**Background**

Small chemistry, pharmacy and materials laboratories dry samples that spoil in hot air. They need a benchtop vacuum drying oven: a heated chamber, pumped out by a separate pump that they already own, so that water and ethanol leave at low temperature and without oxygen. Staff watch the sample, then let in air or nitrogen. We expect to sell 2,000 a year.

**Goals**

- Two removable shelves, each for a 260 x 240 mm tray, vessels 90 mm high and 12 kg.
- Sample temperature up to 220 °C, steady within 1 K; 220 °C reached within 2 hours, empty.
- 2 mbar within 10 minutes, with a 2 litre per second pump.
- A view of the samples at least 200 x 200 mm.
- Door closed with one hand, with 80 N or less.
- Works cost of €600 or less.

**Constraints**

- With the door shut, no more than 600 mm wide, 550 deep and 680 high, over everything that sticks out except hoses and mains lead.
- No more than 55 kg, so that two people can lift it.
- 220 V, 50/60 Hz, at most 1,000 W, by a detachable lead to IEC 60320 C13.
- Pump and gas come by rubber vacuum hose of 8 mm bore.
- Indoor use at 10 to 35 °C. Acids and explosive vapours are excluded.
- IEC 61010-1 and IEC 61010-2-010, including protection against overheating that doesn't rely on the controller. Outside surfaces that people touch stay below 65 °C.
- We are a laboratory equipment maker with machining, assembly, sheet-metal work, welding and coating in house. Regular suppliers cover castings, forgings, plastics, rubber, glass, extrusions, springs, wire and tube work, electronics and standard parts.

The designer's answer:

## What the vacuum does to a box

Full vacuum puts 0.101 MPa on every wall. I choose a chamber 300 wide, 270 high and 300 deep, about 24 litres, which takes the trays with room for fingers. Its door seal encloses 336 x 306 mm, so the glass carries 0.101 x 336 x 306 = 10.4 kN. That load, at full heat, governs chamber, glass and seal. I scale the heating for 250 °C and the shelves for 15 kg.

## Four choices that fix the layout

| Choice | Taken | Rejected | Why it loses |
|---|---|---|---|
| Instruments | in a head above the chamber | in a column beside it | 539 mm over levers and buffers, plus a 107 mm controller, is 646; with the chamber cut to the tray's width, still about 614 |
| Chamber walls | 2.5 mm with welded channels | plain plate | needs at least 5.2 mm, 5.3 kg more |
| Glass | floats on springs in the door | fixed in the door | hinge error goes straight into the seal |
| Heating | outside the walls | in the shelves | wires must pass the vacuum wall and hinder lifting shelves out; more cost |

## Thin walls, stiff rings

A plain clamped 300 mm square of 2.5 mm plate would see 0.308 x 0.101 x 300² / 2.5² = 448 MPa. Stainless 304 has a proof stress of about 104 MPa at 350 °C, hence at least the 5.2 mm above.

Two closed rings of 40 x 20 x 2 channel leave at most 110 mm of wall between their legs: 0.101 x 110² / (2 x 2.5²) = 98 MPa. Two upright channels stiffen the back. The walls weigh 8.2 kg and the channels 3.6 kg.

A 12 x 3 mm flange round the mouth seats the gasket.

## A pane that finds its own seat

The glass is 12 mm toughened. Its bending stress is 0.34 x 0.101 x 283² / 12² = 19 MPa, against about 50 allowed for long loading. An 8 mm pane would reach 43, too close for hot glass.

The pane sits in two carriers on four rods. It moves 2 mm toward the door's skin and 1 mm toward the chamber. Each spring has 1.5 mm wire, three active coils and a rate of 4.8 N/mm; pressed from 20 to 12.8 mm it gives 35 N. The four bend the gasket's lip by 1 mm, which starts the seal. Vacuum then presses the pane on the bead, and hinges and latch carry none of that load.

If someone vents with too much gas, the pane leaves the lip at 4 x 40 N / 0.103 m² = 1.6 kPa. The chamber can't become a pressure vessel.

A 4 mm polycarbonate guard behind the 230 x 262 mm window keeps hands off the hot pane and catches splinters.

## Closing with one hand

The springs' 140 N acts 247 mm from the hinge axis and the latch 511 mm, so the latch holds 68 N. Its hook works on a roller 28 mm from the pivot; the hand pushes at 86 mm. Even on the full arm that is 68 x 28 / 86 = 22 N, plus friction. The roller rests 6° past dead centre, so the springs keep the latch shut. Slots in keeper and hinges give 1.5 mm of adjustment either way.

## Heat without air

Four 200 W tubular heaters are clamped to the four walls. Warming 12 kg of steel by 230 K takes 12 x 0.5 x 230 = 1,400 kJ, half an hour at 800 W. The shelves get their heat mostly by radiation, and that sets the time.

One probe at the sample would therefore react too late. A second sensor on the right wall controls the wall, while the probe says how hot the wall should be. A capillary cut-out, reset by hand, opens the heater circuit at 400 °C without the controller.

Three 12 mm layers of fibre blanket cover the box's roof, floor, sides and back; one layer closes the front round its neck. The chamber stands on sheet legs and mica pads, and its flange passes the casing with 1.5 mm clearance. A deck separates the hot room from the electrics.

## How 2,000 a year are made

The cost aim rules out press tools for the casing. Dies and moulds go only where shape or number repays them.

| Pieces | Material | Process and what it asks |
|---|---|---|
| Casing, door pan and liner | steel DC01, 0.6 to 1.5 mm | laser, brake, powder; corners open or welded |
| Lid; deck | DC01; galvanised DX51D, 1 mm | punched, as both have formed features |
| Chamber, flange, channels, shelf supports | stainless 304, 1 to 3 mm | laser, brake, weld, passivate; chamber corners R20 |
| Shelves | aluminium 5052-H32, 2 mm | laser, brake, anodise |
| Heater clamps, 48,000 a year | 304, 1.2 mm | stamped |
| Carriers, hinge leaves, keeper | 304 | laser, brake or curl |
| Rods and pins | stainless 303 | turned from bar |
| Latch base and paddle | zinc | die cast; draft, cored pockets |
| Controller bezel, case, keys | ABS | injection moulded; draft, even walls |
| Gasket | silicone | compression moulded; 1° on the skirt |
| Insulation | aluminium silicate fibre, stocked as ceramic fibre board | cut from roll |
| Pipes | copper, 8 x 1 | bent |
| Heat sink | aluminium 6063-T6 | sawn profile |

Bought: glass, heaters, sensors, cut-out, ball valves, hose nozzles, gauge, relay, mains inlet, feet and fasteners.

## Building from the inside out

1. Weld the chamber and test it for leaks; fit heaters, probe and the top, bottom and rear insulation.
2. Bolt it to the base, add the side and front insulation, and slide the shell on from the front.
3. Fit deck, pipes and head; lower the wall sensor and the cut-out's bulb into their pockets.
4. Add valves, then the fascia with its instruments; wire.
5. Fit gasket, shelves and keeper; hang and adjust the door.
6. Test, then close rear cover and lid.

## Check against the brief

| Target | Verdict |
|---|---|
| 600 x 550 x 680 mm | met: 539 x 488 x 607 |
| 55 kg | met: nominal 42 kg, but the pieces add up to about 48; to be weighed |
| Tray 260 x 240 | met: shelf 292 wide and 268 long inside |
| Vessels 90 mm high | met with a tray floor up to 2 mm: at least 90 everywhere. The probe reaches 82 mm in from the back, and from the middle of the back wall it would leave only 67 above the lower shelf, 23 too few. The sensor boss therefore sits 25 mm higher: 67 + 25 = 92 clear, and with the 6 mm probe 98, still under the upper shelf at 103 |
| 12 kg a shelf | not shown yet: 15 kg spread out gives 150 x 244 / 8 / 186 = 25 MPa in the shelf, 75 x 28 / 45 = 47 in its support. The support passes, against 104 hot; the shelf's creep at 250 °C must be worked out, and decides whether 2 mm is enough |
| 220 °C | to be tested; scaled for 250 |
| Within 1 K | to be tested |
| 2 hours | to be tested, may be missed when new: I estimate 100 minutes to 250 °C with dull walls, 160 with bright ones. The shelves are therefore anodised: they absorb about 0.8 of the radiation that reaches them, against 0.1 for bare aluminium. The time to 220 °C with bright walls must be worked out before release; over 120 minutes, the walls must be dulled too |
| 2 mbar in 10 minutes | to be tested; about 5 minutes expected through the 6 mm pipe bore |
| View 200 x 200 | met: 230 x 262 |
| 80 N | to be tested |
| 1,000 W, 220 V, C13 lead | met: 800 W, C14 inlet |
| 8 mm hose | met: 10 mm barbed nozzles |
| 10 to 35 °C indoors | to be tested at 35, as the electrics sit over the hot room |
| 65 °C outside; IEC 61010 | to be tested; independent cut-out fitted. First work out how hot the guard gets, the only layer over the hot pane |
| €600 | not costed, and needs a priced parts list before release; served by bent sheet, thin walls, outside heaters and standard fittings |

Weak spots:

- Where the rear ring turns the corner, I estimate 112 MPa of local bending in the wall's skin, just over the hot proof stress. It may set slightly on the first run, so the first chamber is proof-tested hot. This stays open: a 3 mm wall, not in the model yet, would bring it to about 78, and the 98 between the rings to 68.
- The gasket's silicone is a 250 °C grade, on a wall reckoned at 350. The flange's temperature is still to be calculated; above 250, the heaters must move back.
- The open door needs 530 mm of free bench on the right, and 590 while its paddle stands out.

design.py (build123d, millimetres) builds the pieces and their assembly, and ends with product, the parts list, where each made piece names the folder of its shop programs. Its other words: bodies: what moves as one, the first standing still; joins: how the copies of a body hold; joints: a tree, each at 0 in the pose drawn; stops: copies that meet at the end of a range; springs: their two ends; order: each copy with the way it comes from, and how far; show: about six seconds of the product at work; carries: the load of its use; yearly: how many are made in a year; spec: the ratings, loads, sizes and flows of such a product; tools: tool points with their payload; harnesses: wires and cables with their ends, holds and runs, cut to length. Part 1 of 5:

FILE: design.py
"""Benchtop vacuum drying oven, 24 litres, 800 W."""

import math

from build123d import *


# ---------------------------------------------------------------- casing
WIDTH, DEPTH, HEIGHT = 480, 395, 606  # DEPTH: the cabinet alone, from its front at y = 0
SIDE, MID_Y = WIDTH / 2, DEPTH / 2
FOOT_H, FOOT_INSET, FOOT_SEAT = 25, 30, 7
BASE_H, SHELL_H, HEAD_H = 30, 416, 135
SHELL_Z = FOOT_H + BASE_H
HEAD_Z = SHELL_Z + SHELL_H
PANEL_Z = HEAD_Z + HEAD_H / 2  # middle of fascia, gauge, controller and valve recess
FASCIA_D = 65
SHEET, BASE_T = 1, 1.2  # every inside bend radius is one thickness
FOLD = 2 * SHEET  # outside radius of a casing bend
CORNER_GAP = 0.15
M2, M3, M4, M5, M6 = (2, 0.4), (3, 0.5), (4, 0.7), (5, 0.8), (6, 1)  # diameter, pitch
M3_NUT, M4_NUT, M6_NUT = 2.4, 3.2, 5  # heights
M6_WASHER, TOOTHED_WASHER, THICK_WASHER, PENNY_WASHER = 1.6, 0.5, 1.6, 1.2
SPRING_WASHER = {4: (4.1, 7, 1.2), 6: (6.1, 9.9, 1.6)}  # DIN 7980: bore, outside, height
STUD_FOOT, STUD_NECK = 0.8, 2  # ISO 13918 PT: top of the flange, start of the thread
FLANGE_NUT = {4: (7, 4.6, 10), 5: (8, 5, 11.8)}  # across flats, height, flange
LUG_T = 0.8  # a ring terminal between two nuts
M3_CLEAR, M4_CLEAR, M5_CLEAR, M6_CLEAR = 3.4, 4.5, 5.5, 6.6
CLINCH = {3: (4.2, 6.3, 1.5), 4: (5.4, 7.9, 2), 6: (8.7, 11, 4)}  # hole, body, height
BASE_LIP, SHELL_TOP_LIP, SHELL_REAR_LIP, HEAD_LIP = 22, 36, 17, 19
RAIL_L, RAIL_W, RAIL_H, RAIL_BRIM, RAIL_T = 468, 36, 14, 12, BASE_T
RAIL_GATE_W = RAIL_W + 2 * RAIL_BRIM + 1  # where the base pan's lips are cut back for the rails
RAIL_GATE = DEPTH - 2 * BASE_T - RAIL_GATE_W / 2
POST_W, POST_D, POST_T = 56, 20, 2
POST_Y = SHEET + POST_W / 2
COVER_W, COVER_H, COVER_D, COVER_BRIM, COVER_T = 444, 410, 20, 16, 0.6
SHELL_MID = SHELL_Z + SHELL_H / 2
DECK_W, DECK_FRONT, DECK_REAR = 440, 3, 375
DECK_Z = HEAD_Z + SHEET
SWAGE_Y, SWAGE_L, SWAGE_W, SWAGE_H = 300, 380, 6, 3  # stiffens the deck toward its free rear edge
RIM, RIM_REAR, LID_GAP, LID_SKIRT, LID_RELIEF = 30, 20, 0.5, 10, 16
LID_FRONT, LID_REAR = RIM - FASCIA_D, DEPTH - RIM_REAR
LEDGE_L, LEDGE_W, LEDGE_T = 440, 26, 1.5
NOSE_L, NOSE_DOWN = 10, SHEET + LEDGE_T + 0.85  # the skirts' noses, which hook under the ledge
LID_SCREW_X, LID_SCREW_Y, DIMPLE_D, DIMPLE_H = 125, 362, 9, 2
RECESS_L, RECESS_H, RECESS_D, RECESS_R, RECESS_RELIEF = 303, 73, 47, 4, 2.5
RECESS_X = RECESS_D - SIDE  # its back wall
BACKING_L, BACKING_H, BACKING_T = 120, 72, 2  # the plate behind the valves
SLOT_L, SLOT_W, SLOT_X = 23, 4, 26  # SLOT_X: from the outside of the head
FLOOR_SLOTS, FLOOR_SLOT_PITCH, END_SLOTS, END_SLOT_PITCH = 13, 22, 3, 21
OVERLAY_W, OVERLAY_H, FOIL = 466, 120, 0.5
FACE_Y = -FASCIA_D - FOIL

FEET = [(s * (SIDE - FOOT_INSET), y) for s in (-1, 1) for y in (FOOT_INSET, DEPTH - FOOT_INSET)]
RING_Y = (38, 188)  # the base's rails, and the chamber's rings of stiffeners over them
SHELL_SCREW_X, SHELL_SCREW_Y, DRIVER_HOLE = SIDE - 12, 76, 10
SHELL_SCREWS = [(s * SHELL_SCREW_X, y) for s in (-1, 1) for y in (SHELL_SCREW_Y, RING_Y[1], DEPTH - SHELL_SCREW_Y)]  # x, y
DECK_SCREWS = [(s * (SIDE - 28), MID_Y + k * 150) for s in (-1, 1) for k in (-1, 1)]  # x, y
HEAD_SCREWS = [(s * (SIDE - 14), y) for s in (-1, 1) for y in (POST_W + 12, DEPTH - 30)]  # x, y
COVER_SCREWS = [(s * (SIDE - 9), SHELL_MID + k * 170) for s in (-1, 1) for k in (-1, 0, 1)]  # x, z
FASCIA_SCREWS = [(s * (SIDE - 11), PANEL_Z + k * 48) for s in (-1, 1) for k in (-1, 1)]  # x, z
LID_SCREWS = [(s * LID_SCREW_X, LID_SCREW_Y) for s in (-1, 1)]

# ---------------------------------------------------------------- chamber
AXIS_Z = 245  # middle of chamber, door, window and latch
ROOM_W, ROOM_H, ROOM_D, ROOM_R = 300, 270, 300, 20
WALL = 2.5
RIM_Y = -26
BACK_Y = RIM_Y + ROOM_D
BACK_OUT = BACK_Y + WALL
OUT_X, OUT_Z = ROOM_W / 2 + WALL, ROOM_H / 2 + WALL
FLANGE_W, FLANGE_T, NECK_GAP = 12, 3, 1.5  # the gasket's seat round the mouth; GAP: the shell passes over it by this much
RIB_W, RIB_H, RIB_T = 40, 20, 2  # stiffener channels
BACK_RIB_X = 55
MOUNT_W, MOUNT_T, MOUNT_FOOT, MOUNT_H, MOUNT_BOLT, PAD_T = 30, 2, 28, 79, 17, 3
MOUNT_X, RAIL_TOP = OUT_X + RIB_H, FOOT_H + BASE_T + RAIL_H
HEATER_D, HEATER_PITCH, HEATER_R, HEATER_REACH, HEATER_RISE = 6.5, 26, 12, 110, 25
HEATER_Y, HEATER_LOOP, HEATER_TAIL, BEAD_L = sum(RING_Y) / 2, 128, 232, 7  # LOOP, TAIL: from HEATER_Y to the two rear passes and to the ends
HEATER_ENDS, HEATER_END_Z = (HEATER_REACH, HEATER_REACH - HEATER_PITCH), HEATER_D / 2 + HEATER_RISE
CLAMP_X, CLAMP_W, CLAMP_T, CLAMP_HOLE = (-75, 40), 16, 1.2, 6.5  # HOLE: clears the stud's flange and its weld
CLAMP_L, CLAMP_SEAT, CLAMP_SET = 38, 17, 3  # SET: degrees by which each wing is bent further than it sits
POCKET_D, POCKET_WALL, POCKET_L, POCKET_PITCH, POCKET_PROUD = 6, 0.9, 250, 7, 6  # two stand between the right heater's middle passes; PROUD: their mouths over the deck
POCKET_X, POCKET_Z = OUT_X + POCKET_D / 2, DECK_Z + POCKET_PROUD - POCKET_L
SENSOR_Y, BULB_Y = HEATER_Y - POCKET_PITCH / 2, HEATER_Y + POCKET_PITCH / 2
BULB_D, BULB_L, SENSOR_L = 3.9, 56, 40  # the wall sensor's tip and the cut-out's bulb hang in their lower ends, and draw out upward
SENSOR_LEAD, SENSOR_POT, LEAD_R = 3, (6, 20), 9  # POT: the seal between the sensor's lead and its cable
CAPILLARY_D, SLEEVE_D, SLEEVE_WALL, SLEEVE_START = 1.5, 4, 1.2, 20  # START: behind the pocket
CAPILLARY_X, CAPILLARY_Y, CAPILLARY_Z = 72, 325, DECK_Z + 10  # it crosses over behind the relay, and dips under its switch
BLANKET, PLIES = 12, 3  # aluminium silicate wool, 128 kg/m3, in plies with stepped joints; the outer mats are faced with foil
WOOL = BLANKET * PLIES
WOOL_FRONT, SLIT_W, WELD_ROOM = SHEET + BLANKET, 12, 4
WOOL_X, WOOL_Z = OUT_X + RIB_H, OUT_Z + RIB_H  # its hot face, which lies on the rings
SLITS = [(x, HEATER_Y + k * HEATER_PITCH) for x, k in zip(HEATER_ENDS, (-1.5, 1.5))]  # x and start of those for a heater's ends
COLLAR_Z = AXIS_Z - SHELL_Z - FOLD  # the insulation round the neck
WOOL_PINS, WOOL_PIN_D, WOOL_PIN_FOOT = [(s * 115, 0) for s in (-1, 1)], 3, 4.5  # x, z on the back wall
LONG_PINS, SIDE_PINS = ([(s * x, y) for y in RING_Y for s in (-1, 1)] for x in (135, 60))  # on the rings: roof and floor, and the sides
SHELF_Z, SHELF_Y = (172.5, 277.5), -5
SHELF_W, SHELF_T, SHELF_SIDE, SHELF_LIP = 296, 2, 21, 13
SHELF_L = BACK_Y - SHELF_Y
SHELF_HOLES, SHELF_HOLE_D, SHELF_HOLE_Z = (35, 91), 4, 10
SUPPORT_L, SUPPORT_H, SUPPORT_LEDGE, SUPPORT_T, SUPPORT_R = 270, 42, 28, 1, 18
GASKET_NOSE, GASKET_LAND, GASKET_WALL, GASKET_SQUEEZE, GASKET_GRIP = 6, 3.5, 3, 1, 0.3
GASKET_INSET, GASKET_FACE, GASKET_HOOK = 1, 18, 8  # INSET, FACE: from the mouth to its inner and outer edge; HOOK: its reach behind the flange
GASKET_SKIRT, GASKET_DRAFT = 1.5, 1  # the skirt's thickness at its hem, and the degrees of draft on each side
BOND_AT, BOND_L, BOND_SEAT = (BACK_RIB_X, 25), 40, 24  # the earth stud on a back stiffener, whose nuts stand out of the wool
BOSS_D, BOSS_L, BOSS_SPIGOT, BOSS_UP, SEAL_T = 22, 14, 18, 25, 1.5  # UP: from the middle of the back wall, so that vessels 90 high pass under the probe

# ---------------------------------------------------------------- plumbing
G14, G14_PITCH = 13.157, 1.337  # ISO 228 G1/4; also ISO 7-1 Rp1/4, and R1/4 at its gauge plane
TAPER_IN, TAPER_OUT = 8, 1.5  # an R1/4 thread wedges in its PTFE tape this deep, before its hexagon meets the port
UNION, UNION_PITCH, SOCKET = 14, 1.5, 8  # 8 mm compression joint, M14 x 1.5
PIPE_D, PIPE_WALL, PIPE_R = 8, 1, 20
PIPE_BORE = PIPE_D - 2 * PIPE_WALL
OLIVE_D, OLIVE_END, OLIVE_L = 10.6, 8.6, 5
STUB_D, STUB_L, STUB_SPIGOT, STUB_THREAD, STUB_Z = 16, 54, 12, 11, 350
STUB_MOUTH, RISER_Y = BACK_OUT + STUB_L, 368
GAUGE_X, GAUGE_BEZEL, GAUGE_CASE, GAUGE_DIAL, GAUGE_PROUD, GAUGE_DEEP = -95, 74, 62, 58, 7, 24
GAUGE_NECK, GAUGE_STUDS, GAUGE_UNION_L, GAUGE_SOCKET = 8, 40, 30, 12
GAUGE_THREAD, GAUGE_TIP_D, GAUGE_TIP_L = 11, 5, 2  # EN 837-1 G1/4
GAUGE_SEAT = GAUGE_DEEP + GAUGE_NECK + GAUGE_THREAD
DIAL_Z, GAUGE_CLAMP_Z, GAUGE_PANE = -1.5, -GAUGE_DEEP - 3.5, (GAUGE_PROUD - 4, GAUGE_PROUD - 2)
DIAL_T, DIAL_SCALE, DIAL_SCREWS, DIAL_SCREW_L = 0.5, 21, [(-5, -15), (5, -15)], 4
MOVEMENT_Z = DIAL_Z - DIAL_T  # top of the gauge's movement
GAUGE_MOUTH = FACE_Y + GAUGE_SEAT + SEAL_T - GAUGE_SOCKET + GAUGE_UNION_L
VACUUM_X, VENT_X = 18, -18
STUB_X = (VACUUM_X, VENT_X, GAUGE_X)
HEATER_EXITS = [(s * x, s * z) for s in (-1, 1) for end in HEATER_ENDS for x, z in ((end, OUT_Z + HEATER_END_Z), (OUT_X + HEATER_END_Z, -end))]
STUBS_AT = [(x, STUB_Z - AXIS_Z) for x in STUB_X]
VALVE_Z, VALVE_PITCH, VALVE_IN, VALVE_OUT = 515, 80, 20, 18  # IN, OUT: from the ball to each end
VALVE_Y = (MID_Y - VALVE_PITCH / 2, MID_Y + VALVE_PITCH / 2)  # vacuum, vent
BULKHEAD_HEX, BULKHEAD_L, BULKHEAD_HOLE = 4.5, 20, UNION + 0.5
BULKHEADS_AT = [(y - MID_Y, VALVE_Z - PANEL_Z) for y in VALVE_Y]
VALVE_X = RECESS_X - BULKHEAD_HEX - TAPER_OUT - VALVE_IN
VALVE_BORE, VALVE_BALL, VALVE_STEM, VALVE_NECK = 8, 14, 6, 16.5
LEVER_REACH, LEVER_TOP, LEVER_W, LEVER_T, LEVER_DROOP, GRIP_T = 65, 34.5, 11, 2, 2, 1
LEVER_Z, LEVER_ARM = VALVE_NECK + 0.3, LEVER_TOP - GRIP_T - LEVER_T
LEVER_WAY = [(-LEVER_REACH + 3, LEVER_ARM - LEVER_DROOP), (-40, LEVER_ARM, 250), (-21, LEVER_ARM), (-10, LEVER_Z), (0, LEVER_Z)]
BARB_D, BARB_L, BARB_HEX, BARB_BORE = 10, 27, 5.5, 7

# ---------------------------------------------------------------- door
DOOR_H, DOOR_D, DOOR_T = 438, 47, 1.2
DOOR_Y = -FASCIA_D
DOOR_BACK, SKIN_Y = DOOR_Y + DOOR_D, DOOR_Y + DOOR_T
WINDOW_W, WINDOW_H, WINDOW_R = 230, 262, 15
DOOR_SLOTS, DOOR_SLOT_PITCH, DOOR_SLOT_L, DOOR_SLOT_W, DOOR_SLOT_Y = 27, 15, 18, 3, -48
DOUBLER_L, DOUBLER_W, DOUBLER_T = 434, 44, DOOR_T
DOUBLER_Y = DOOR_BACK - DOUBLER_W / 2
LINER_D, LINER_OPEN_W, LINER_OPEN_H, LINER_GAP = 18, 344, 314, 0.5  # GAP: to the pan on each side, before coating
LINER_W, LINER_H = WIDTH - DOUBLER_T - 2 * (DOOR_T + LINER_GAP), DOOR_H - 2 * (DOOR_T + LINER_GAP)
EDGE_SCREW_Y, LINER_SCREW_X = -27.5, 150
GUARD_W, GUARD_H, GUARD_R, GUARD_T, TRIM_T = 260, 292, 10, 4, 1.5
GUARD_PINCH = 0.3  # the retainers spring by this much; drawn as a squeeze of the trim
GLASS_W, GLASS_H, GLASS_T = 350, 340, 12
GLASS_Y = RIM_Y - GASKET_NOSE - GLASS_T  # its front face
EDGE_PAD, EDGE_LAP, CARRIER_T, CARRIER_L = 1.5, 10, 1.5, 320
STRIP_Y = GLASS_Y - EDGE_PAD - CARRIER_T
ROD_X, ROD_Z, ROD_D, ROD_BODY, ROD_HEX, ROD_COLLAR, ROD_EDGE = 140, 191, 8, 12, 16, 3, 0.3
ROD_HOLE, ROD_SLOT, ROD_PLAY = 9, 9.5, 2.5  # HOLE: where the pane is located; SLOT, PLAY: elsewhere, the width and the error of pitch that it takes either way
CARRIER_BRIM = 12  # from the rods to the carriers' edge
ROD_SINK, RETAINER_HOLE = 9, 8.5  # they clear the M6 stud's neck and its flange
ROD_FOOT_TAP, ROD_FOOT_DRILL, ROD_END_TAP = 10.5, 12, 7.5  # depths: M6 for the stud, M4 for the stop washer's screw
FLOAT_IN, FLOAT_OUT = 2, 1  # the glass's travel toward the door's skin, and away from it
ROD_Y = SKIN_Y + SHEET
ROD_END_Y = STRIP_Y + 2 * CARRIER_T + FLOAT_OUT
SPRING_D, SPRING_WIRE, SPRING_COILS, SPRING_FREE = 16, 1.5, 3, 20
SPRING_L = STRIP_Y - ROD_Y - ROD_COLLAR
RODS = [(sx * ROD_X, AXIS_Z + sz * ROD_Z) for sz in (1, -1) for sx in (-1, 1)]
PLATE_W, PLATE_PITCH = 14, 36  # tapped plates behind hinges, latch and keeper
THREE_HOLES, TWO_HOLES = (-PLATE_PITCH, 0, PLATE_PITCH), (-PLATE_PITCH / 2, PLATE_PITCH / 2)
CABINET_NUT_PLATE, SHORT_NUT_PLATE, LATCH_NUT_PLATE = (88, 5, THREE_HOLES), (70, 5, TWO_HOLES), (240, 6, TWO_HOLES)  # length, thickness, holes
HINGE_H, HINGE_T, HINGE_PIN, HINGE_BORE, KNUCKLE, HINGE_CURL = 100, 3, 8, 8.2, 25, 285
HINGE_X, HINGE_Y = SIDE + HINGE_T + HINGE_BORE / 2, DOOR_BACK / 2
HINGE_Z, HINGE_SCREW_Y = (AXIS_Z - 135, AXIS_Z + 135), 14
HINGE_SCREW_Z, DOOR_SCREW_Z = ([z + up for z in HINGE_Z for up in holes] for holes in (THREE_HOLES, TWO_HOLES))  # staggered, so that the heads miss each other
THRUST_T = 1
DOOR_SWING = 179
BUFFER_Y, BUFFER_D, BUFFER_H, BUFFER_SEAT = 40, 20, 15, 4  # the open door's edge lies on four buffers
BUFFER_Z = [z + s * 30 for z in HINGE_Z for s in (-1, 1)]
PIVOT_X, PIVOT_Y, PIVOT_D, PIVOT_BORE = -261, -36, 6, 6.1  # the pin is bright bar as sold
LATCH_H, LATCH_EAR, LATCH_PLATE = 77, 3.5, 5.5
LATCH_FRONT, LATCH_REAR = -27.5, 18  # from the pivot, as are the paddle's sizes
LATCH_SEAT = -SIDE - PIVOT_X
LATCH_TOP = LATCH_SEAT - LATCH_PLATE
LATCH_SINK, LATCH_SINK_D, LATCH_DRAFT, LATCH_EDGE = 1, 9, 0.7, 0.8
LATCH_WALL, LATCH_POCKETS = 2.5, ((0, 24), (-30, 12), (30, 12))  # z and height of the pockets under the plate
LATCH_WINDOW, WINDOW_DRAFT, LATCH_STOP = 2, 2, 3  # the window's rear wall, its draft, and how much of it stops the open paddle
LATCH_HOLES = [(EDGE_SCREW_Y - PIVOT_Y, z) for z in TWO_HOLES]  # y, z
PADDLE_H, PADDLE_TIP_H, PADDLE_L, PADDLE_T = 69, 62, 96, 3
PADDLE_OUT, PADDLE_FRONT, PADDLE_R, PADDLE_TIP_X, CAP_T = -15, -23.5, 7.5, -10, 2
LATCH_SWING, WAVE_WASHER = 45, 0.5
HOOK_FLAT, HOOK_TIP, HOOK_FLARE, HOOK_BACK = 4, 18, 11, 80  # the flare catches the door 15 ajar; the roller turns a folded paddle out by the hook's back
ROLLER_D, ROLLER_REACH, ROLLER_ANGLE, HOOK_DRAFT = 8, 28, 97, 1  # the roller lies 6 degrees past dead centre
ROLLER_X = PIVOT_X + ROLLER_REACH * math.cos(math.radians(ROLLER_ANGLE))
ROLLER_Y = PIVOT_Y + ROLLER_REACH * math.sin(math.radians(ROLLER_ANGLE))
KEEPER_H, KEEPER_T, KEEPER_L, KEEPER_Y, KEEPER_PIN = 34, 2, 56, 38, 5
HINGE_CLIP, KEEPER_CLIP, CLIP_T, CLIP_GROOVE, PIN_END, END_PLAY = 6, 4, 0.7, 0.75, 2, 0.6  # DIN 6799 clips, by their grooves' diameters

# ---------------------------------------------------------------- electrics
MAINS_VOLTS, WATTS = 220, 800
CONTROL_X, BEZEL, BEZEL_H, BEZEL_FACE, PLASTIC = 95, 107, 5, 94, 2
BEZEL_FLOOR = BEZEL_H - FOIL - PLASTIC  # back of the bezel's front wall
CONTROL_CUT = 92  # IEC 61554 panel cut-out
DISPLAY_W, DISPLAY_H, DISPLAY_UP, LENS_T = 73, 53, 11, 1
UPPER_ROW, UPPER_DIGIT, LOWER_ROW, LOWER_DIGIT = (0, 20), 18, (9, -2), 11
KEY, KEY_R, KEY_UP, KEY_X, KEY_TRAVEL, TACT_H = 13, 2, -35, (-29, 0, 14.5, 29), 0.25, 5
KEY_PLAY, KEY_LUG, KEY_STEM, KEY_RIB = 0.3, 1.3, 3, 1.1  # PLAY: between a key's lugs and the bezel
KEY_SEAT = BEZEL_FLOOR - KEY_PLAY
LAMP_X, LAMP_UP = (-24, -4, 6), 34
BOARD_T, BOARD_R, BOARD_HOLE, CONTROL_BOARD, BOARD_DOWN = 1.6, 2, 3.2, 86, 6
BOARD_SCREWS = [(sx * 39.5, sy * 39.5) for sx in (-1, 1) for sy in (-1, 1)]
CASE, CASE_D, PLUG_UP = 100, 18, -20
CONTROL_PLUGS = {"J1": (15, PLUG_UP), "J2": (-15, PLUG_UP), "J3": (-1, PLUG_UP)}  # to the power board, the probe and the wall sensor
POWER_BOARD, POWER_AT, STANDOFF_H = (80, 110), (100, 110), 10
POWER_HOLES = [(sx * 35, sy * 50) for sx in (-1, 1) for sy in (-1, 1)]
POWER_PLUGS = {"J1": (16, 49), "J2": (-16, 49), "J3": (-16, -48), "J4": (-31, -15)}  # mains, heaters, control board, solid-state relay
SINK_AT, SINK_L, SINK_W, SINK_H, SINK_FEET, SINK_FOOT_T = (80, 250), 70, 50, 30, 64, 2.5
SINK_SCREWS = [(SINK_AT[0] + s * SINK_FEET / 2, SINK_AT[1]) for s in (-1, 1)]
POWER_SCREWS = [(POWER_AT[0] + x, POWER_AT[1] + y) for x, y in POWER_HOLES]
RELAY_L, RELAY_W, RELAY_H, RELAY_PITCH, RELAY_BASE, RELAY_SEAT = 60, 45, 23, 47.6, 3, 14
RELAY_TERMINALS = [(sx * (RELAY_PITCH + 1) / 2, sx * sy * 12.7, d) for sx, d in ((-1, 4), (1, 3)) for sy in (-1, 1)]  # x, y, screw: mains 1 and 2, input 3 and 4
INLET_X, INLET_CUT, INLET_SCREWS = 165, (27.5, 47.5), 40  # IEC 60320 C14
INLET_T, ROCKER_UP, ROCKER_OUT, ROCKER_TILT = 3, 14, 2, 9
INLET_DEEP, INLET_PINS = 24, {"L": (-7, -15.5), "N": (7, -15.5), "PE": (0, -11.5)}  # looking in with the earth pin up, line is on the left
SWITCH_TABS = {f"{pole} {end}": (x, ROCKER_UP + y) for pole, x in (("L", -5), ("N", 5)) for end, y in (("in", -4), ("out", 4))}
CUTOUT_X, CUTOUT_Z, CUTOUT_PITCH, CUTOUT_HOLE, CUTOUT_T = 60, 518, 28, 10, 1.5  # on the head's rear wall, where it is reset from outside
CUTOUT_W, CUTOUT_H, CUTOUT_D = 36, 44, 30
CUTOUT_TABS = [(-CUTOUT_W / 2 - 6, s * 10, 9 - CUTOUT_D) for s in (1, -1)]  # in, out

# ---------------------------------------------------------------- wiring
LOOM_Y, LOOM_X, PROBE_X, PROBE_TAIL = 360, 185, -55, 45  # where the heaters' wires and the probe's cable pass the deck
GROMMETS, GROMMET_HOLE, SENSOR_CABLE = [(LOOM_X, LOOM_Y), (PROBE_X, LOOM_Y)], 14, 3.8
DECK_EARTHS, HEAD_EARTH, SHELL_EARTH_Z = [(184, 235), (198, 265)], (200, 505), 330  # x, y: the inlet's earth, the bonds; x, z on the head's rear wall
BRIDGE_L, BRIDGE_W, BRIDGE_H = 18, 4, 3  # lanced up from the deck for cable ties, along y
BRIDGES = {"mains": (166, 230), "heat": (134, 230), "loom": (LOOM_X, 325), "input": (45, 150), "probe rear": (PROBE_X, 270), "probe middle": (PROBE_X, 190), "probe front": (30, 50)}
CLIP_D, CLIP_W, CLIP_BAND, CLIP_GAP, CLIP_LINER, CLIP_REACH = 4, 12, 0.8, 0.2, 1.5, 11  # P-clips on the cool casing; REACH: from the wires to the stud
CLIP_Z, BREAKOUT = (400, 220), 25  # the branches leave this far behind a clip
PILLAR_D, PILLAR_H, SENSOR_CLIP_Y, SLEEVE_CLIP_Y = 7.1, 16, 70, 160  # M5 standoffs, whose P-clips hold the wall sensor and the cut-out's bulb at their depth
PILLARS, PILLAR_TOP = [(POCKET_X + CLIP_REACH, y) for y in (SENSOR_CLIP_Y, SLEEVE_CLIP_Y)], HEAD_Z + PILLAR_H
LEAD_Z = PILLAR_TOP + CLIP_BAND + CLIP_LINER  # underside of what these clips hold
PIPE_SLOT, PIPE_SLOT_L = PIPE_D + 3, 25
DECK_HOLES = [(DECK_SCREWS, M4_CLEAR), (GROMMETS, GROMMET_HOLE), (SINK_SCREWS, CLINCH[4][0]), (POWER_SCREWS, CLINCH[3][0]), (DECK_EARTHS, 4), (PILLARS, PILLAR_D)]

UP = (Align.CENTER, Align.CENTER, Align.MIN)
DOWN = (Align.CENTER, Align.CENTER, Align.MAX)


# ================================================================ sketch planes and sheet-metal features
def level(z):
    """Sketch in x, y; extrudes upward."""
    return Plane.XY.offset(z)


def front(y):
    """Sketch in x, z; extrudes toward the viewer."""
    return Plane.XZ.offset(-y)


def side(x):
    """Sketch in y, z; extrudes to the right."""
    return Plane.YZ.offset(x)


def outline(points):
    """A face through corners (u, v), or (u, v, radius) where they are rounded."""
    corners = [p[:2] for p in points]
    if sum(a[0] * b[1] - a[1] * b[0] for a, b in zip(corners, corners[1:] + corners[:1])) < 0:
        corners.reverse()
    with BuildSketch() as face:
        Polygon(*corners, align=None)
        for u, v, radius in (p for p in points if len(p) == 3):
            fillet(face.vertices().sort_by_distance((u, v, 0))[0], radius)
    return face.sketch


def bent(points, t, r=None):
    """Section of a folded strip. The points run along one face, and the metal lies to their left; a third number is that bend's own radius."""
    path, insides = [Vector(p[:2]) for p in points], [p[2] if len(p) == 3 else r or t for p in points]
    ways = [(b - a).normalized() for a, b in zip(path, path[1:])]
    near, far = [], []
    for p, r, a, b in zip(path, insides, ways[:1] + ways, ways + ways[-1:]):
        q = p + Vector(-a.Y - b.Y, a.X + b.X) * (t / (1 + a.dot(b)))
        turn = a.cross(b).Z
        radii = ((), ()) if abs(turn) < 1e-9 else ((r + t,), (r,)) if turn > 0 else ((r,), (r + t,))
        near.append((p.X, p.Y, *radii[0]))
        far.append((q.X, q.Y, *radii[1]))
    return outline(near + far[::-1])


def channel(width, height, t, lip=0):
    """A U on v = 0, by its outside sizes. Its lips turn inward, or outward if negative."""
    top = height - t * (lip < 0)
    half = [(width / 2, 0), (width / 2, top)] + [(width / 2 - lip, top)] * bool(lip)
    return bent([(-u, v) for u, v in half[::-1]] + half, t)


def tray(length, width, height, t, end_lip=0, side_lip=0):
    """A pan on z = 0. End walls stand at +-x, side walls at +-y; they butt at the corners. Where these are welded and dressed, the bead is left out"""
    with BuildPart() as pan:
        for plane, span, run, lip in ((Plane.XZ, length, width, end_lip), (Plane.YZ, width, length, side_lip)):
            extrude(plane * channel(span, height, t, lip), run / 2 - 2 * t, both=True)
            with BuildSketch(plane):  # the flat of each wall runs on into the corners
                with Locations(((t - span) / 2, 2 * t), ((span - t) / 2, 2 * t)):
                    Rectangle(t, height - 2 * t * (1 + bool(lip)), align=(Align.CENTER, Align.MIN))
            extrude(amount=run / 2 - t - CORNER_GAP, both=True)
    return pan.part


def turned(profile):
    """A round body about z from its half section (radius, z)."""
    with BuildPart() as body:
        revolve(Plane.XZ * outline(profile), Axis.Z)
    return body.part


def hexagon(flats, z0, z1):
    """A hexagon with its corners turned off."""
    corner, bevel = flats * 0.58, flats * 0.05
    with BuildPart() as body:
        with BuildSketch(level(z0)):
            RegularPolygon(flats / 2, 6, major_radius=False)
        extrude(amount=z1 - z0)
        add(turned([(0, z0), (flats * 0.48, z0), (corner, z0 + bevel), (corner, z1 - bevel), (flats * 0.48, z1), (0, z1)]), mode=Mode.INTERSECT)
    return body.part


def tube(points, radius, d, wall=0):
    """Rod or tube, bent through the points."""
    with BuildPart() as body:
        with BuildLine() as path:
            FilletPolyline(*points, radius=radius)
        with BuildSketch(Plane(points[0], z_dir=Vector(points[1]) - Vector(points[0]))):
            Circle(d / 2)
            if wall:
                Circle(d / 2 - wall, mode=Mode.SUBTRACT)
        sweep(path=path.wire())
    return body.part


def mouth(beyond=0):
    """The chamber's opening, grown by so much all round."""
    with BuildSketch() as face:
        RectangleRounded(ROOM_W + 2 * beyond, ROOM_H + 2 * beyond, ROOM_R + beyond)
    return face.sketch


def round_mouth(section):
    """A ring from its section: outward from the chamber's opening, and along z."""
    with BuildPart() as body:
        sweep(Plane.XZ * outline([(ROOM_W / 2 + u, *rest) for u, *rest in section]), mouth().wire())
    return body.part


def union_seat(mouth, length):
    """What is bored out of a compression fitting: cone, pipe socket and passage, down from its mouth."""
    cone = mouth - OLIVE_L / 2
    return turned([(0, mouth), (OLIVE_D / 2, mouth), (OLIVE_END / 2, cone), (PIPE_D / 2 + 0.05, cone - 0.625), (PIPE_D / 2 + 0.05, mouth - SOCKET),
                   (PIPE_BORE / 2, mouth - SOCKET), (PIPE_BORE / 2, mouth - length), (0, mouth - length)])


def inside_corners(part, z):
    """The hollow edges that lie at height z."""
    return [edge for edge in part.edges() if abs(edge.bounding_box().min.Z - z) + edge.bounding_box().size.Z < 0.01 and edge.is_interior]


def drilled(plane, places, d, depth):
    """Round holes at places on a sketch plane, reaching depth to both sides of it."""
    with BuildPart() as holes:
        with BuildSketch(plane):
            with Locations(*places):
                Circle(d / 2)
        extrude(amount=depth, both=True)
    return holes.part


# ================================================================ base and cabinet
def make_base_pan():
    """Its corners are welded. Origin: middle of the underside."""
    with BuildPart() as pan:
        add(tray(WIDTH, DEPTH, BASE_H, BASE_T, end_lip=BASE_LIP))
        screws = [(x, y - MID_Y) for x, y in SHELL_SCREWS]
        add(drilled(level(BASE_H), screws, M4_CLEAR, BASE_T), mode=Mode.SUBTRACT)
        add(drilled(level(0), screws, DRIVER_HOLE, BASE_T), mode=Mode.SUBTRACT)  # the screws and their driver pass here
        with BuildSketch(level(BASE_H)):  # the rails drop in here, and slide forward under the lips
            with Locations((0, RAIL_GATE - MID_Y)):
                Rectangle(RAIL_L + 1, RAIL_GATE_W)
        extrude(amount=-BASE_T, mode=Mode.SUBTRACT)
        add(drilled(level(0), [(x, y - MID_Y) for x, y in FEET], CLINCH[6][0], BASE_T), mode=Mode.SUBTRACT)
    return pan.part


def make_base_rail():
    """Hat section from wall to wall of the base pan, under each ring of the chamber"""
    edge = RAIL_W / 2 - RAIL_T
    with BuildPart() as rail:
        half = [(edge, RAIL_H - RAIL_T), (edge, 0), (RAIL_W / 2 + RAIL_BRIM, 0)]
        extrude(Plane.YZ * bent([(-u, v) for u, v in half[::-1]] + half, RAIL_T), RAIL_L / 2, both=True)
        with BuildSketch():  # the way to a screw of the shell
            with GridLocations(RAIL_L, 0, 2, 1):
                SlotCenterToCenter(RAIL_L - 2 * SHELL_SCREW_X, DRIVER_HOLE)
        extrude(amount=RAIL_H, mode=Mode.SUBTRACT)
        with GridLocations(2 * (MOUNT_X + MOUNT_BOLT), 0, 2, 1):
            Hole(CLINCH[6][0] / 2)
    return rail.part


def make_shell():
    """Both sides and the front in one wrap. Origin: middle of the front's lower edge."""
    with BuildPart() as shell:
        extrude(level(FOLD) * channel(WIDTH, DEPTH, SHEET, SHELL_REAR_LIP), SHELL_H - 2 * FOLD)
        flanges = extrude(front(DEPTH - FOLD) * bent([(SIDE - BASE_LIP, 0), (SIDE, 0), (SIDE, SHELL_H), (SIDE - SHELL_TOP_LIP, SHELL_H)], SHEET), DEPTH - 2 * FOLD)
        mirror(flanges, Plane.YZ)
        for z, way, lip, beside in ((0, 1, 12, BASE_LIP), (SHELL_H, -1, HEAD_LIP, SHELL_TOP_LIP)):  # the front's flanges, between those of the sides
            extrude(Plane.YZ * bent([(0, z + way * 2 * FOLD), (0, z), (lip, z)][::way], SHEET), SIDE - beside - SHEET, both=True)
            with Locations(*[(s * (SIDE - (beside + FOLD) / 2), SHEET / 2, z + way * (FOLD + CORNER_GAP) / 2) for s in (-1, 1)]):
                Box(beside - FOLD, SHEET, FOLD - CORNER_GAP)
        with BuildSketch(front(SHEET)):  # the chamber's flange passes without touching
            with Locations((0, AXIS_Z - SHELL_Z)):
                add(mouth(FLANGE_W + NECK_GAP))
        extrude(amount=SHEET, mode=Mode.SUBTRACT)
        add(drilled(level(0), SHELL_SCREWS, CLINCH[4][0], SHEET), mode=Mode.SUBTRACT)
        add(drilled(level(SHELL_H), DECK_SCREWS + HEAD_SCREWS, CLINCH[4][0], SHEET), mode=Mode.SUBTRACT)
        add(drilled(front(DEPTH), [(x, z - SHELL_Z) for x, z in COVER_SCREWS], CLINCH[4][0], SHEET), mode=Mode.SUBTRACT)
        add(drilled(side(SIDE), [(HINGE_SCREW_Y, z - SHELL_Z) for z in HINGE_SCREW_Z], M5_CLEAR, SHEET), mode=Mode.SUBTRACT)
        add(drilled(side(SIDE), [(BUFFER_Y, z - SHELL_Z) for z in BUFFER_Z], M4_CLEAR, SHEET), mode=Mode.SUBTRACT)
        add(drilled(side(-SIDE), [(KEEPER_Y + y, AXIS_Z - SHELL_Z) for y in TWO_HOLES], M5_CLEAR, SHEET), mode=Mode.SUBTRACT)
    return shell.part


def make_hinge_post():
    """Welded at its corners, and spot welded into the shell; takes the pull of the hinges and the push of the buffers. Origin: middle of its back"""
    with BuildPart() as post:
        add(tray(POST_W, SHELL_H - 2 * SHEET, POST_D, POST_T))
        with Locations(*[(POST_Y - HINGE_SCREW_Y, z - SHELL_MID) for z in HINGE_SCREW_Z]):
            Hole(M5_CLEAR / 2)
        with Locations(*[(POST_Y - BUFFER_Y, z - SHELL_MID) for z in BUFFER_Z]):
            Hole(CLINCH[4][0] / 2)
    return post.part


def nut_plate(length, thick, holes):
    """Tapped M5; spot welded behind a hinge, the keeper or the latch"""
    with BuildPart() as plate:
        with BuildSketch():
            RectangleRounded(length, PLATE_W, 2)
        extrude(amount=thick)
        with Locations(*[(x, 0) for x in holes]):
            Hole(M5[0] / 2)
    return plate.part


def make_cabinet_nut_plate():
    return nut_plate(*CABINET_NUT_PLATE)


def make_short_nut_plate():
    return nut_plate(*SHORT_NUT_PLATE)


def make_latch_nut_plate():
    """Long, to lead the paddle's moment past the opening in the door's edge"""
    return nut_plate(*LATCH_NUT_PLATE)


def make_rear_cover():
    """A raised, vented pan over the heater terminals. Origin: middle of its outer face"""
    with BuildPart() as cover:
        add(tray(COVER_W, COVER_H, COVER_D, COVER_T, -COVER_BRIM, -COVER_BRIM))
        add(drilled(level(COVER_D), [(x, z - SHELL_MID) for x, z in COVER_SCREWS], M4_CLEAR, COVER_T), mode=Mode.SUBTRACT)
        with BuildSketch():
            with GridLocations(FLOOR_SLOT_PITCH, 220, FLOOR_SLOTS, 2):
                SlotOverall(SLOT_L, SLOT_W, rotation=90)
        extrude(amount=COVER_T, mode=Mode.SUBTRACT)
    return cover.part


def deck_plate():
    with BuildPart() as deck:
        with BuildSketch():
            with Locations((0, (DECK_FRONT + DECK_REAR) / 2)):
                Rectangle(DECK_W, DECK_REAR - DECK_FRONT)
            with Locations(*[(x, DECK_REAR) for x in STUB_X]):  # the pipes slide in from the rear
                SlotCenterToCenter(2 * (DECK_REAR - RISER_Y), PIPE_SLOT, rotation=90, mode=Mode.SUBTRACT)
            with Locations((POCKET_X, HEATER_Y)):  # both pockets pass, with room for the chamber to grow
                SlotOverall(PIPE_SLOT_L, PIPE_SLOT, rotation=90, mode=Mode.SUBTRACT)
            for places, d in DECK_HOLES:
                with Locations(*places):
                    Circle(d / 2, mode=Mode.SUBTRACT)
        extrude(amount=SHEET)
    return deck.part


def make_deck():
    """Closes the hot room and carries the electrics. Origin: over the middle of the cabinet's front"""
    arch = [(-BRIDGE_L / 2, 0), (BRIDGE_H - BRIDGE_L / 2, BRIDGE_H), (BRIDGE_L / 2 - BRIDGE_H, BRIDGE_H), (BRIDGE_L / 2, 0)]
    with BuildPart() as bridge:
        extrude(Plane.YZ * outline(arch + [(y, z + SHEET) for y, z in arch[::-1]]), BRIDGE_W / 2, both=True)
    with BuildPart() as deck:
        add(deck_plate())
        with Locations(*BRIDGES.values()):
            Box(BRIDGE_W, BRIDGE_L, SHEET, align=UP, mode=Mode.SUBTRACT)
            add(bridge.part)
        for z, mode in ((SHEET, Mode.ADD), (0, Mode.SUBTRACT)):
            with BuildSketch(level(z)):
                with Locations((0, SWAGE_Y)):
                    SlotOverall(SWAGE_L + 2 * SWAGE_H, SWAGE_W + 2 * SWAGE_H)
            extrude(amount=SWAGE_H, taper=45, mode=mode)
    return deck.part


# ================================================================ head
def make_head():
    """Both sides and the rear in one wrap. Origin: middle of the open front, at the lower edge."""
    with BuildPart() as head:
        extrude(Plane((0, DEPTH, FOLD), x_dir=(-1, 0, 0)) * channel(WIDTH, DEPTH, SHEET, HEAD_LIP), HEAD_H - 2 * FOLD)
        extrude(front(DEPTH - FOLD) * bent([(SIDE - HEAD_LIP, 0), (SIDE, 0), (SIDE, HEAD_H), (SIDE - RIM, HEAD_H)], SHEET), DEPTH - 2 * FOLD)
        with Locations((SIDE - (RIM + FOLD) / 2, MID_Y, HEAD_H)):  # the rim runs on over both corners
            Box(RIM - FOLD, DEPTH, SHEET, align=DOWN)
        mirror(about=Plane.YZ)
        extrude(Plane.YZ * bent([(DEPTH - HEAD_LIP, 0), (DEPTH, 0), (DEPTH, HEAD_H), (LID_REAR, HEAD_H)], SHEET), SIDE - RIM - 2 * CORNER_GAP, both=True)
        with BuildSketch(side(-SIDE)):
            with Locations((MID_Y, HEAD_H / 2)):
                RectangleRounded(RECESS_L, RECESS_H, RECESS_R)
        extrude(amount=SHEET, mode=Mode.SUBTRACT)
        with BuildSketch(front(DEPTH)):  # mains inlet, cut-out, earth stud and vents
            with Locations((INLET_X, HEAD_H / 2)):
                RectangleRounded(*INLET_CUT, 2)
                with GridLocations(INLET_SCREWS, 0, 2, 1):
                    Circle(M3_CLEAR / 2)
            with Locations((CUTOUT_X, CUTOUT_Z - HEAD_Z)):
                Circle(CUTOUT_HOLE / 2)
                with GridLocations(0, CUTOUT_PITCH, 1, 2):
                    Circle(M4_CLEAR / 2)
            with Locations((HEAD_EARTH[0], HEAD_EARTH[1] - HEAD_Z)):
                Circle(4 / 2)
            with Locations((0, HEAD_H - 45)):
                with GridLocations(FLOOR_SLOT_PITCH, 0, 11, 1):
                    SlotOverall(SLOT_L, SLOT_W, rotation=90)
        extrude(amount=SHEET, mode=Mode.SUBTRACT)
        add(drilled(level(0), HEAD_SCREWS, M4_CLEAR, SHEET), mode=Mode.SUBTRACT)
        add(drilled(front(0), [(x, z - HEAD_Z) for x, z in FASCIA_SCREWS], M4_CLEAR, SHEET), mode=Mode.SUBTRACT)
    return head.part


def make_valve_recess():
    """A slotted pocket behind the head's left wall. Origin: middle of the opening, on the head's outside."""
    length, height = RECESS_L + 4 * SHEET, RECESS_H + 4 * SHEET
    with BuildPart() as recess:
        add(Plane((RECESS_D + SHEET, 0, 0), x_dir=(0, 1, 0), z_dir=(-1, 0, 0)) * tray(length, height, RECESS_D, SHEET, -12, -12))
        with BuildSketch(level(-height / 2)):
            with Locations((SLOT_X, 0)):
                with GridLocations(0, FLOOR_SLOT_PITCH, 1, FLOOR_SLOTS):
                    SlotOverall(SLOT_L, SLOT_W)
        extrude(amount=SHEET, mode=Mode.SUBTRACT)
        with BuildSketch(Plane.XZ):
            with Locations((SLOT_X, 0)):
                with GridLocations(0, END_SLOT_PITCH, 1, END_SLOTS):
                    SlotOverall(SLOT_L, SLOT_W)
        extrude(amount=length / 2, both=True, mode=Mode.SUBTRACT)
        with Locations((RECESS_D - SHEET - RECESS_RELIEF / 2, 0, 0)):  # an open relief at each corner of the back wall
            with Locations(*[(0, sy * (length - SHEET) / 2, sz * (height - FOLD - RECESS_RELIEF) / 2) for sy in (-1, 1) for sz in (-1, 1)]):
                Box(RECESS_RELIEF, SHEET, RECESS_RELIEF, mode=Mode.SUBTRACT)
        add(drilled(side(RECESS_D), BULKHEADS_AT, BULKHEAD_HOLE, SHEET), mode=Mode.SUBTRACT)
    return recess.part


def make_valve_plate():
    """Spot welded behind the recess; takes the pull of hoses and levers"""
    with BuildPart() as plate:
        with BuildSketch():
            RectangleRounded(BACKING_L, BACKING_H, 4)
        extrude(amount=BACKING_T)
        with Locations(*BULKHEADS_AT):
            Hole(BULKHEAD_HOLE / 2)
    return plate.part


def make_fascia():
    """The box over the door; its corners are welded. Origin: middle of its front face."""
    with BuildPart() as fascia:
        add(Plane.XZ.reverse() * tray(WIDTH, HEAD_H, FASCIA_D, SHEET, end_lip=HEAD_LIP))
        with BuildSketch(level(HEAD_H / 2 - SHEET)):  # the lid reaches into its top
            with Locations((0, FASCIA_D)):
                RectangleRounded(WIDTH - 2 * RIM, 2 * (FASCIA_D - RIM), 1)
        extrude(amount=SHEET, mode=Mode.SUBTRACT)
        with BuildSketch(front(SHEET)):
            add(instrument_holes())
        extrude(amount=SHEET, mode=Mode.SUBTRACT)
        add(drilled(front(FASCIA_D), [(x, z - PANEL_Z) for x, z in FASCIA_SCREWS], CLINCH[4][0], SHEET), mode=Mode.SUBTRACT)
    return fascia.part


def instrument_holes():
    with BuildSketch() as holes:
        with Locations((GAUGE_X, 0)):
            Circle((GAUGE_CASE + 1) / 2)
        with Locations((CONTROL_X, 0)):
            RectangleRounded(CONTROL_CUT, CONTROL_CUT, 1)
    return holes.sketch


def make_overlay():
    """Self-adhesive foil on the fascia."""
    with BuildPart() as overlay:
        with BuildSketch():
            RectangleRounded(OVERLAY_W, OVERLAY_H, 5)
            add(instrument_holes(), mode=Mode.SUBTRACT)
        extrude(amount=FOIL)
    return overlay.part

def lid_plate():
    half = SIDE - RIM - LID_GAP
    with BuildPart() as lid:
        with BuildSketch():
            with Locations((0, (LID_FRONT + LID_REAR) / 2)):
                RectangleRounded(2 * half, LID_REAR - LID_FRONT - 2 * LID_GAP, 0.5)
        extrude(amount=-SHEET)
        start, end = LID_FRONT + LID_RELIEF, LID_REAR - LID_RELIEF  # the side skirts, with a relief at each end
        with Locations(*[(s * half, (start + end) / 2, 0) for s in (-1, 1)]):
            Box(2 * FOLD + SHEET, end - start + 2 * SHEET, 2 * SHEET, mode=Mode.SUBTRACT)
        extrude(front(end) * bent([(half, -LID_SKIRT), (half, 0), (-half, 0), (-half, -LID_SKIRT)], SHEET), end - start)
        with Locations(*[(s * (half - SHEET / 2), start - NOSE_L / 2, -NOSE_DOWN) for s in (-1, 1)]):
            Box(SHEET, NOSE_L, LID_SKIRT - NOSE_DOWN, align=DOWN)
    return lid.part


def make_lid():
    """Lies flush in the head's rim. Origin: on its top, over the middle of the cabinet's front."""
    with BuildPart() as lid:
        add(lid_plate())
        with Locations(*[(x, y, -SHEET) for x, y in LID_SCREWS]):  # dimples sink the two screws
            Cone(DIMPLE_D / 2, DIMPLE_D / 2 + DIMPLE_H, DIMPLE_H, align=DOWN)
        with Locations(*LID_SCREWS):
            Cone(DIMPLE_D / 2, DIMPLE_D / 2 + DIMPLE_H, DIMPLE_H, align=DOWN, mode=Mode.SUBTRACT)
            Hole(M4_CLEAR / 2)
    return lid.part


def make_lid_ledge():
    """A strip under the fascia's top; the lid's front edge lies on it, and its noses under it"""
    with BuildPart() as ledge:
        with BuildSketch():
            RectangleRounded(LEDGE_L, LEDGE_W, 2)
        extrude(amount=-LEDGE_T)
    return ledge.part


def make_lid_rail():
    """An angle on the head's rear wall that takes the lid's screws. Origin: middle of its heel"""
    with BuildPart() as rail:
        reach = LID_SCREW_Y - DEPTH + SHEET
        extrude(Plane.YZ * bent([(0, -22), (0, 0), (reach - 10, 0)], SHEET), LID_SCREW_X + 15, both=True)
        with Locations(*[(x, reach) for x, _ in LID_SCREWS]):
            Hole(CLINCH[4][0] / 2)
    return rail.part


# ================================================================ chamber
def make_chamber_half():
    """The right half; the seams run along the middle of floor and roof. Origin: middle of the mouth."""
    with BuildPart() as half:
        extrude(front(ROOM_D) * bent([(0, -OUT_Z), (OUT_X, -OUT_Z), (OUT_X, OUT_Z), (0, OUT_Z)], WALL, ROOM_R), ROOM_D - FLANGE_T)
    return half.part


def make_chamber_flange():
    """Spreads the glass's load over the gasket's bead. Welded to the halves from inside, so that no seam crosses its face"""
    with BuildPart() as flange:
        with BuildSketch():
            add(mouth(FLANGE_W))
            add(mouth(), mode=Mode.SUBTRACT)
        extrude(amount=FLANGE_T)
    return flange.part


def make_chamber_back():
    """Carries the three pipe stubs and the sensor's boss"""
    with BuildPart() as back:
        with BuildSketch():
            RectangleRounded(2 * OUT_X, 2 * OUT_Z, ROOM_R + WALL)
            with Locations((0, BOSS_UP)):
                Circle(BOSS_SPIGOT / 2 + 0.1, mode=Mode.SUBTRACT)
            with Locations(*STUBS_AT):
                Circle(STUB_SPIGOT / 2 + 0.1, mode=Mode.SUBTRACT)
        extrude(amount=WALL)
    return back.part


def stiffener(length):
    """A channel along x that stands on its legs on z = 0"""
    with BuildPart() as rib:
        extrude(Plane.YZ * bent([(RIB_W / 2, 0), (RIB_W / 2, RIB_H), (-RIB_W / 2, RIB_H), (-RIB_W / 2, 0)], RIB_T), length / 2, both=True)
    return rib.part


def ring_stiffener(half_wall):
    """A side of a closed ring. Its legs follow the wall round the corner to a mitre, and its web meets the next one's; the gaps at the bends vent the ring"""
    radius, fold = ROOM_R + WALL, RIB_H - 2 * RIB_T
    with BuildPart() as rib:
        add(stiffener(2 * (half_wall + fold)))
        with Locations((0, 0, RIB_H)):
            Box(2 * (half_wall + RIB_H - RIB_T), RIB_W - 4 * RIB_T, RIB_T, align=DOWN)
        with BuildSketch(front(RIB_W / 2), front(RIB_T - RIB_W / 2)):
            add(outline([(radius - half_wall, -radius), (half_wall - radius, -radius), (half_wall, 0), (-half_wall, 0)]))
            RectangleRounded(2 * half_wall, 3 * radius, radius, align=(Align.CENTER, Align.MAX), mode=Mode.SUBTRACT)
        extrude(amount=RIB_T)
        for s in (-1, 1):
            extrude(Plane.XZ * outline([(s * half_wall, 0), (s * (half_wall + fold), 0), (s * (half_wall + fold), fold)]), RIB_W, both=True, mode=Mode.SUBTRACT)
    return rib.part


def make_long_stiffener():
    return ring_stiffener(OUT_X)


def make_side_stiffener():
    return ring_stiffener(OUT_Z)


def make_short_stiffener():
    return stiffener(2 * OUT_Z)


def make_chamber_mount():
    """Origin: under its heel"""
    with BuildPart() as mount:
        extrude(Plane.XZ * bent([(0, MOUNT_H), (0, 0), (MOUNT_FOOT, 0)], MOUNT_T), MOUNT_W / 2, both=True)
        with Locations((MOUNT_BOLT, 0)):
            Hole(7.5 / 2)  # room for the chamber to grow when hot
    return mount.part


def make_mount_pad():
    """Keeps the chamber's heat out of the base"""
    with BuildPart() as pad:
        with BuildSketch():
            with Locations((MOUNT_FOOT / 2, 0)):
                RectangleRounded(MOUNT_FOOT, MOUNT_W, 2)
            with Locations((MOUNT_BOLT, 0)):
                Circle(M6_CLEAR / 2, mode=Mode.SUBTRACT)
        extrude(amount=PAD_T)
    return pad.part


def make_pipe_stub():
    """Welded into the back wall; takes an 8 mm compression nut, M14 x 1.5, outside the wool. Origin: on the wall's outside"""
    run_out, root = STUB_L - STUB_THREAD, UNION / 2 - 1.1
    with BuildPart() as stub:
        add(turned([(0, -WALL), (STUB_SPIGOT / 2, -WALL), (STUB_SPIGOT / 2, 0), (STUB_D / 2, 0), (STUB_D / 2, run_out - 3.15), (root, run_out - 3.15), (root, run_out),
                    (UNION / 2, run_out), (UNION / 2, STUB_L - 1), (UNION / 2 - 1, STUB_L), (0, STUB_L)]))
        add(union_seat(STUB_L, STUB_L + WALL), mode=Mode.SUBTRACT)
    return stub.part


def make_sensor_boss():
    """Welded into the back wall; tapped ISO 228 G1/4. Origin: on the wall's outside"""
    with BuildPart() as boss:
        Cylinder(BOSS_D / 2, BOSS_L, align=UP)
        chamfer(boss.edges().group_by(Axis.Z)[-1], 0.5)
        Cylinder(BOSS_SPIGOT / 2, WALL, align=DOWN)
        Hole(G14 / 2)
    return boss.part


def make_shelf_support():
    """An angle on the side wall. Origin: middle of its heel."""
    with BuildPart() as support:
        extrude(Plane.XZ * bent([(0, -SUPPORT_H), (0, 0), (-SUPPORT_LEDGE, 0)], SUPPORT_T), SUPPORT_L / 2, both=True)
        fillet(support.edges().filter_by(Axis.X).group_by(Axis.Z)[0], SUPPORT_R)
        fillet(support.edges().filter_by(Axis.Z).group_by(Axis.X)[0], 3)
    return support.part


def make_shelf():
    """A tray with raised sides and back, and a front lip that leans in. Origin: under the middle of its front."""
    fold = 2 * SHELF_T
    apex = -fold * math.sqrt(2)  # where lip and floor would meet without their radius
    with BuildPart() as shelf:
        extrude(front(SHELF_L - fold) * channel(SHELF_W, SHELF_SIDE, SHELF_T), SHELF_L - 2 * fold)
        flank = [(fold, 0), (SHELF_L, 0), (SHELF_L, SHELF_SIDE), (17, SHELF_SIDE, 6), (fold, fold + 1)]
        extrude(Plane.YZ * outline(flank), SHELF_W / 2, both=True, mode=Mode.INTERSECT)
        extrude(Plane.YZ * bent([(apex + SHELF_LIP, SHELF_LIP), (apex, 0), (SHELF_L, 0), (SHELF_L, SHELF_SIDE)], SHELF_T), SHELF_W / 2 - fold, both=True)
        add(drilled(Plane.YZ, [(y, SHELF_HOLE_Z) for y in SHELF_HOLES], SHELF_HOLE_D, SHELF_W), mode=Mode.SUBTRACT)
    return shelf.part


def make_door_gasket():
    """One moulding, hooked behind the flange and bedded there in silicone adhesive, so that it stays when it grows hot; its skirt covers the gap to the shell.
    The glass's springs bend its lip; vacuum squeezes the bead on the flange. Origin: middle of the mouth; z toward the glass."""
    tip, land, outside = GASKET_NOSE + GASKET_SQUEEZE, GASKET_LAND, FLANGE_W + GASKET_WALL
    behind, reach, draft = GASKET_GRIP - FLANGE_T, FLANGE_W - GASKET_HOOK, math.tan(math.radians(GASKET_DRAFT))
    root, hem = behind - GASKET_WALL, outside - (land - 0.5 - RIM_Y) * draft
    bead = [(GASKET_INSET, 0), (GASKET_INSET, GASKET_NOSE, 1.5), (FLANGE_W - 1, GASKET_NOSE, 1), (FLANGE_W - 0.5, land, 0.5)]
    lip = [(outside - 1.7, land, 1), (GASKET_FACE - 0.7, tip), (GASKET_FACE, tip), (GASKET_FACE, tip - 0.7), (outside, land - 0.5)]
    skirt = [(hem, RIM_Y), (hem - GASKET_SKIRT, RIM_Y), (hem - GASKET_SKIRT - (root - RIM_Y) * draft, root, 1)]
    hook = [(reach, behind - GASKET_WALL / 2), (reach, behind), (FLANGE_W, behind, 0.5), (FLANGE_W, 0, 0.5)]
    return round_mouth([*bead, *lip, *skirt, *hook])


def make_heater_clamp():
    """A saddle that its nut draws down on the wall; each wing presses one pass of the heater"""
    half = [(CLAMP_SEAT / 2, 0), (CLAMP_SEAT / 2, HEATER_D), (CLAMP_L / 2, HEATER_D)]
    with BuildPart() as clamp:
        extrude(Plane.YZ * bent([(-u, v) for u, v in half[::-1]] + half, CLAMP_T), CLAMP_W / 2, both=True)
        fillet(clamp.edges().filter_by(Axis.Z).filter_by(lambda edge: abs(edge.center().Y) > HEATER_PITCH / 2), 2)
        Hole(CLAMP_HOLE / 2)
    return clamp.part


def make_sensor_pocket():
    """Welded up the right wall, whose heat it takes, over a copper rod that keeps its bore clear; its mouth lies under the lid"""
    return ring(POCKET_D - 2 * POCKET_WALL, POCKET_D, POCKET_L)
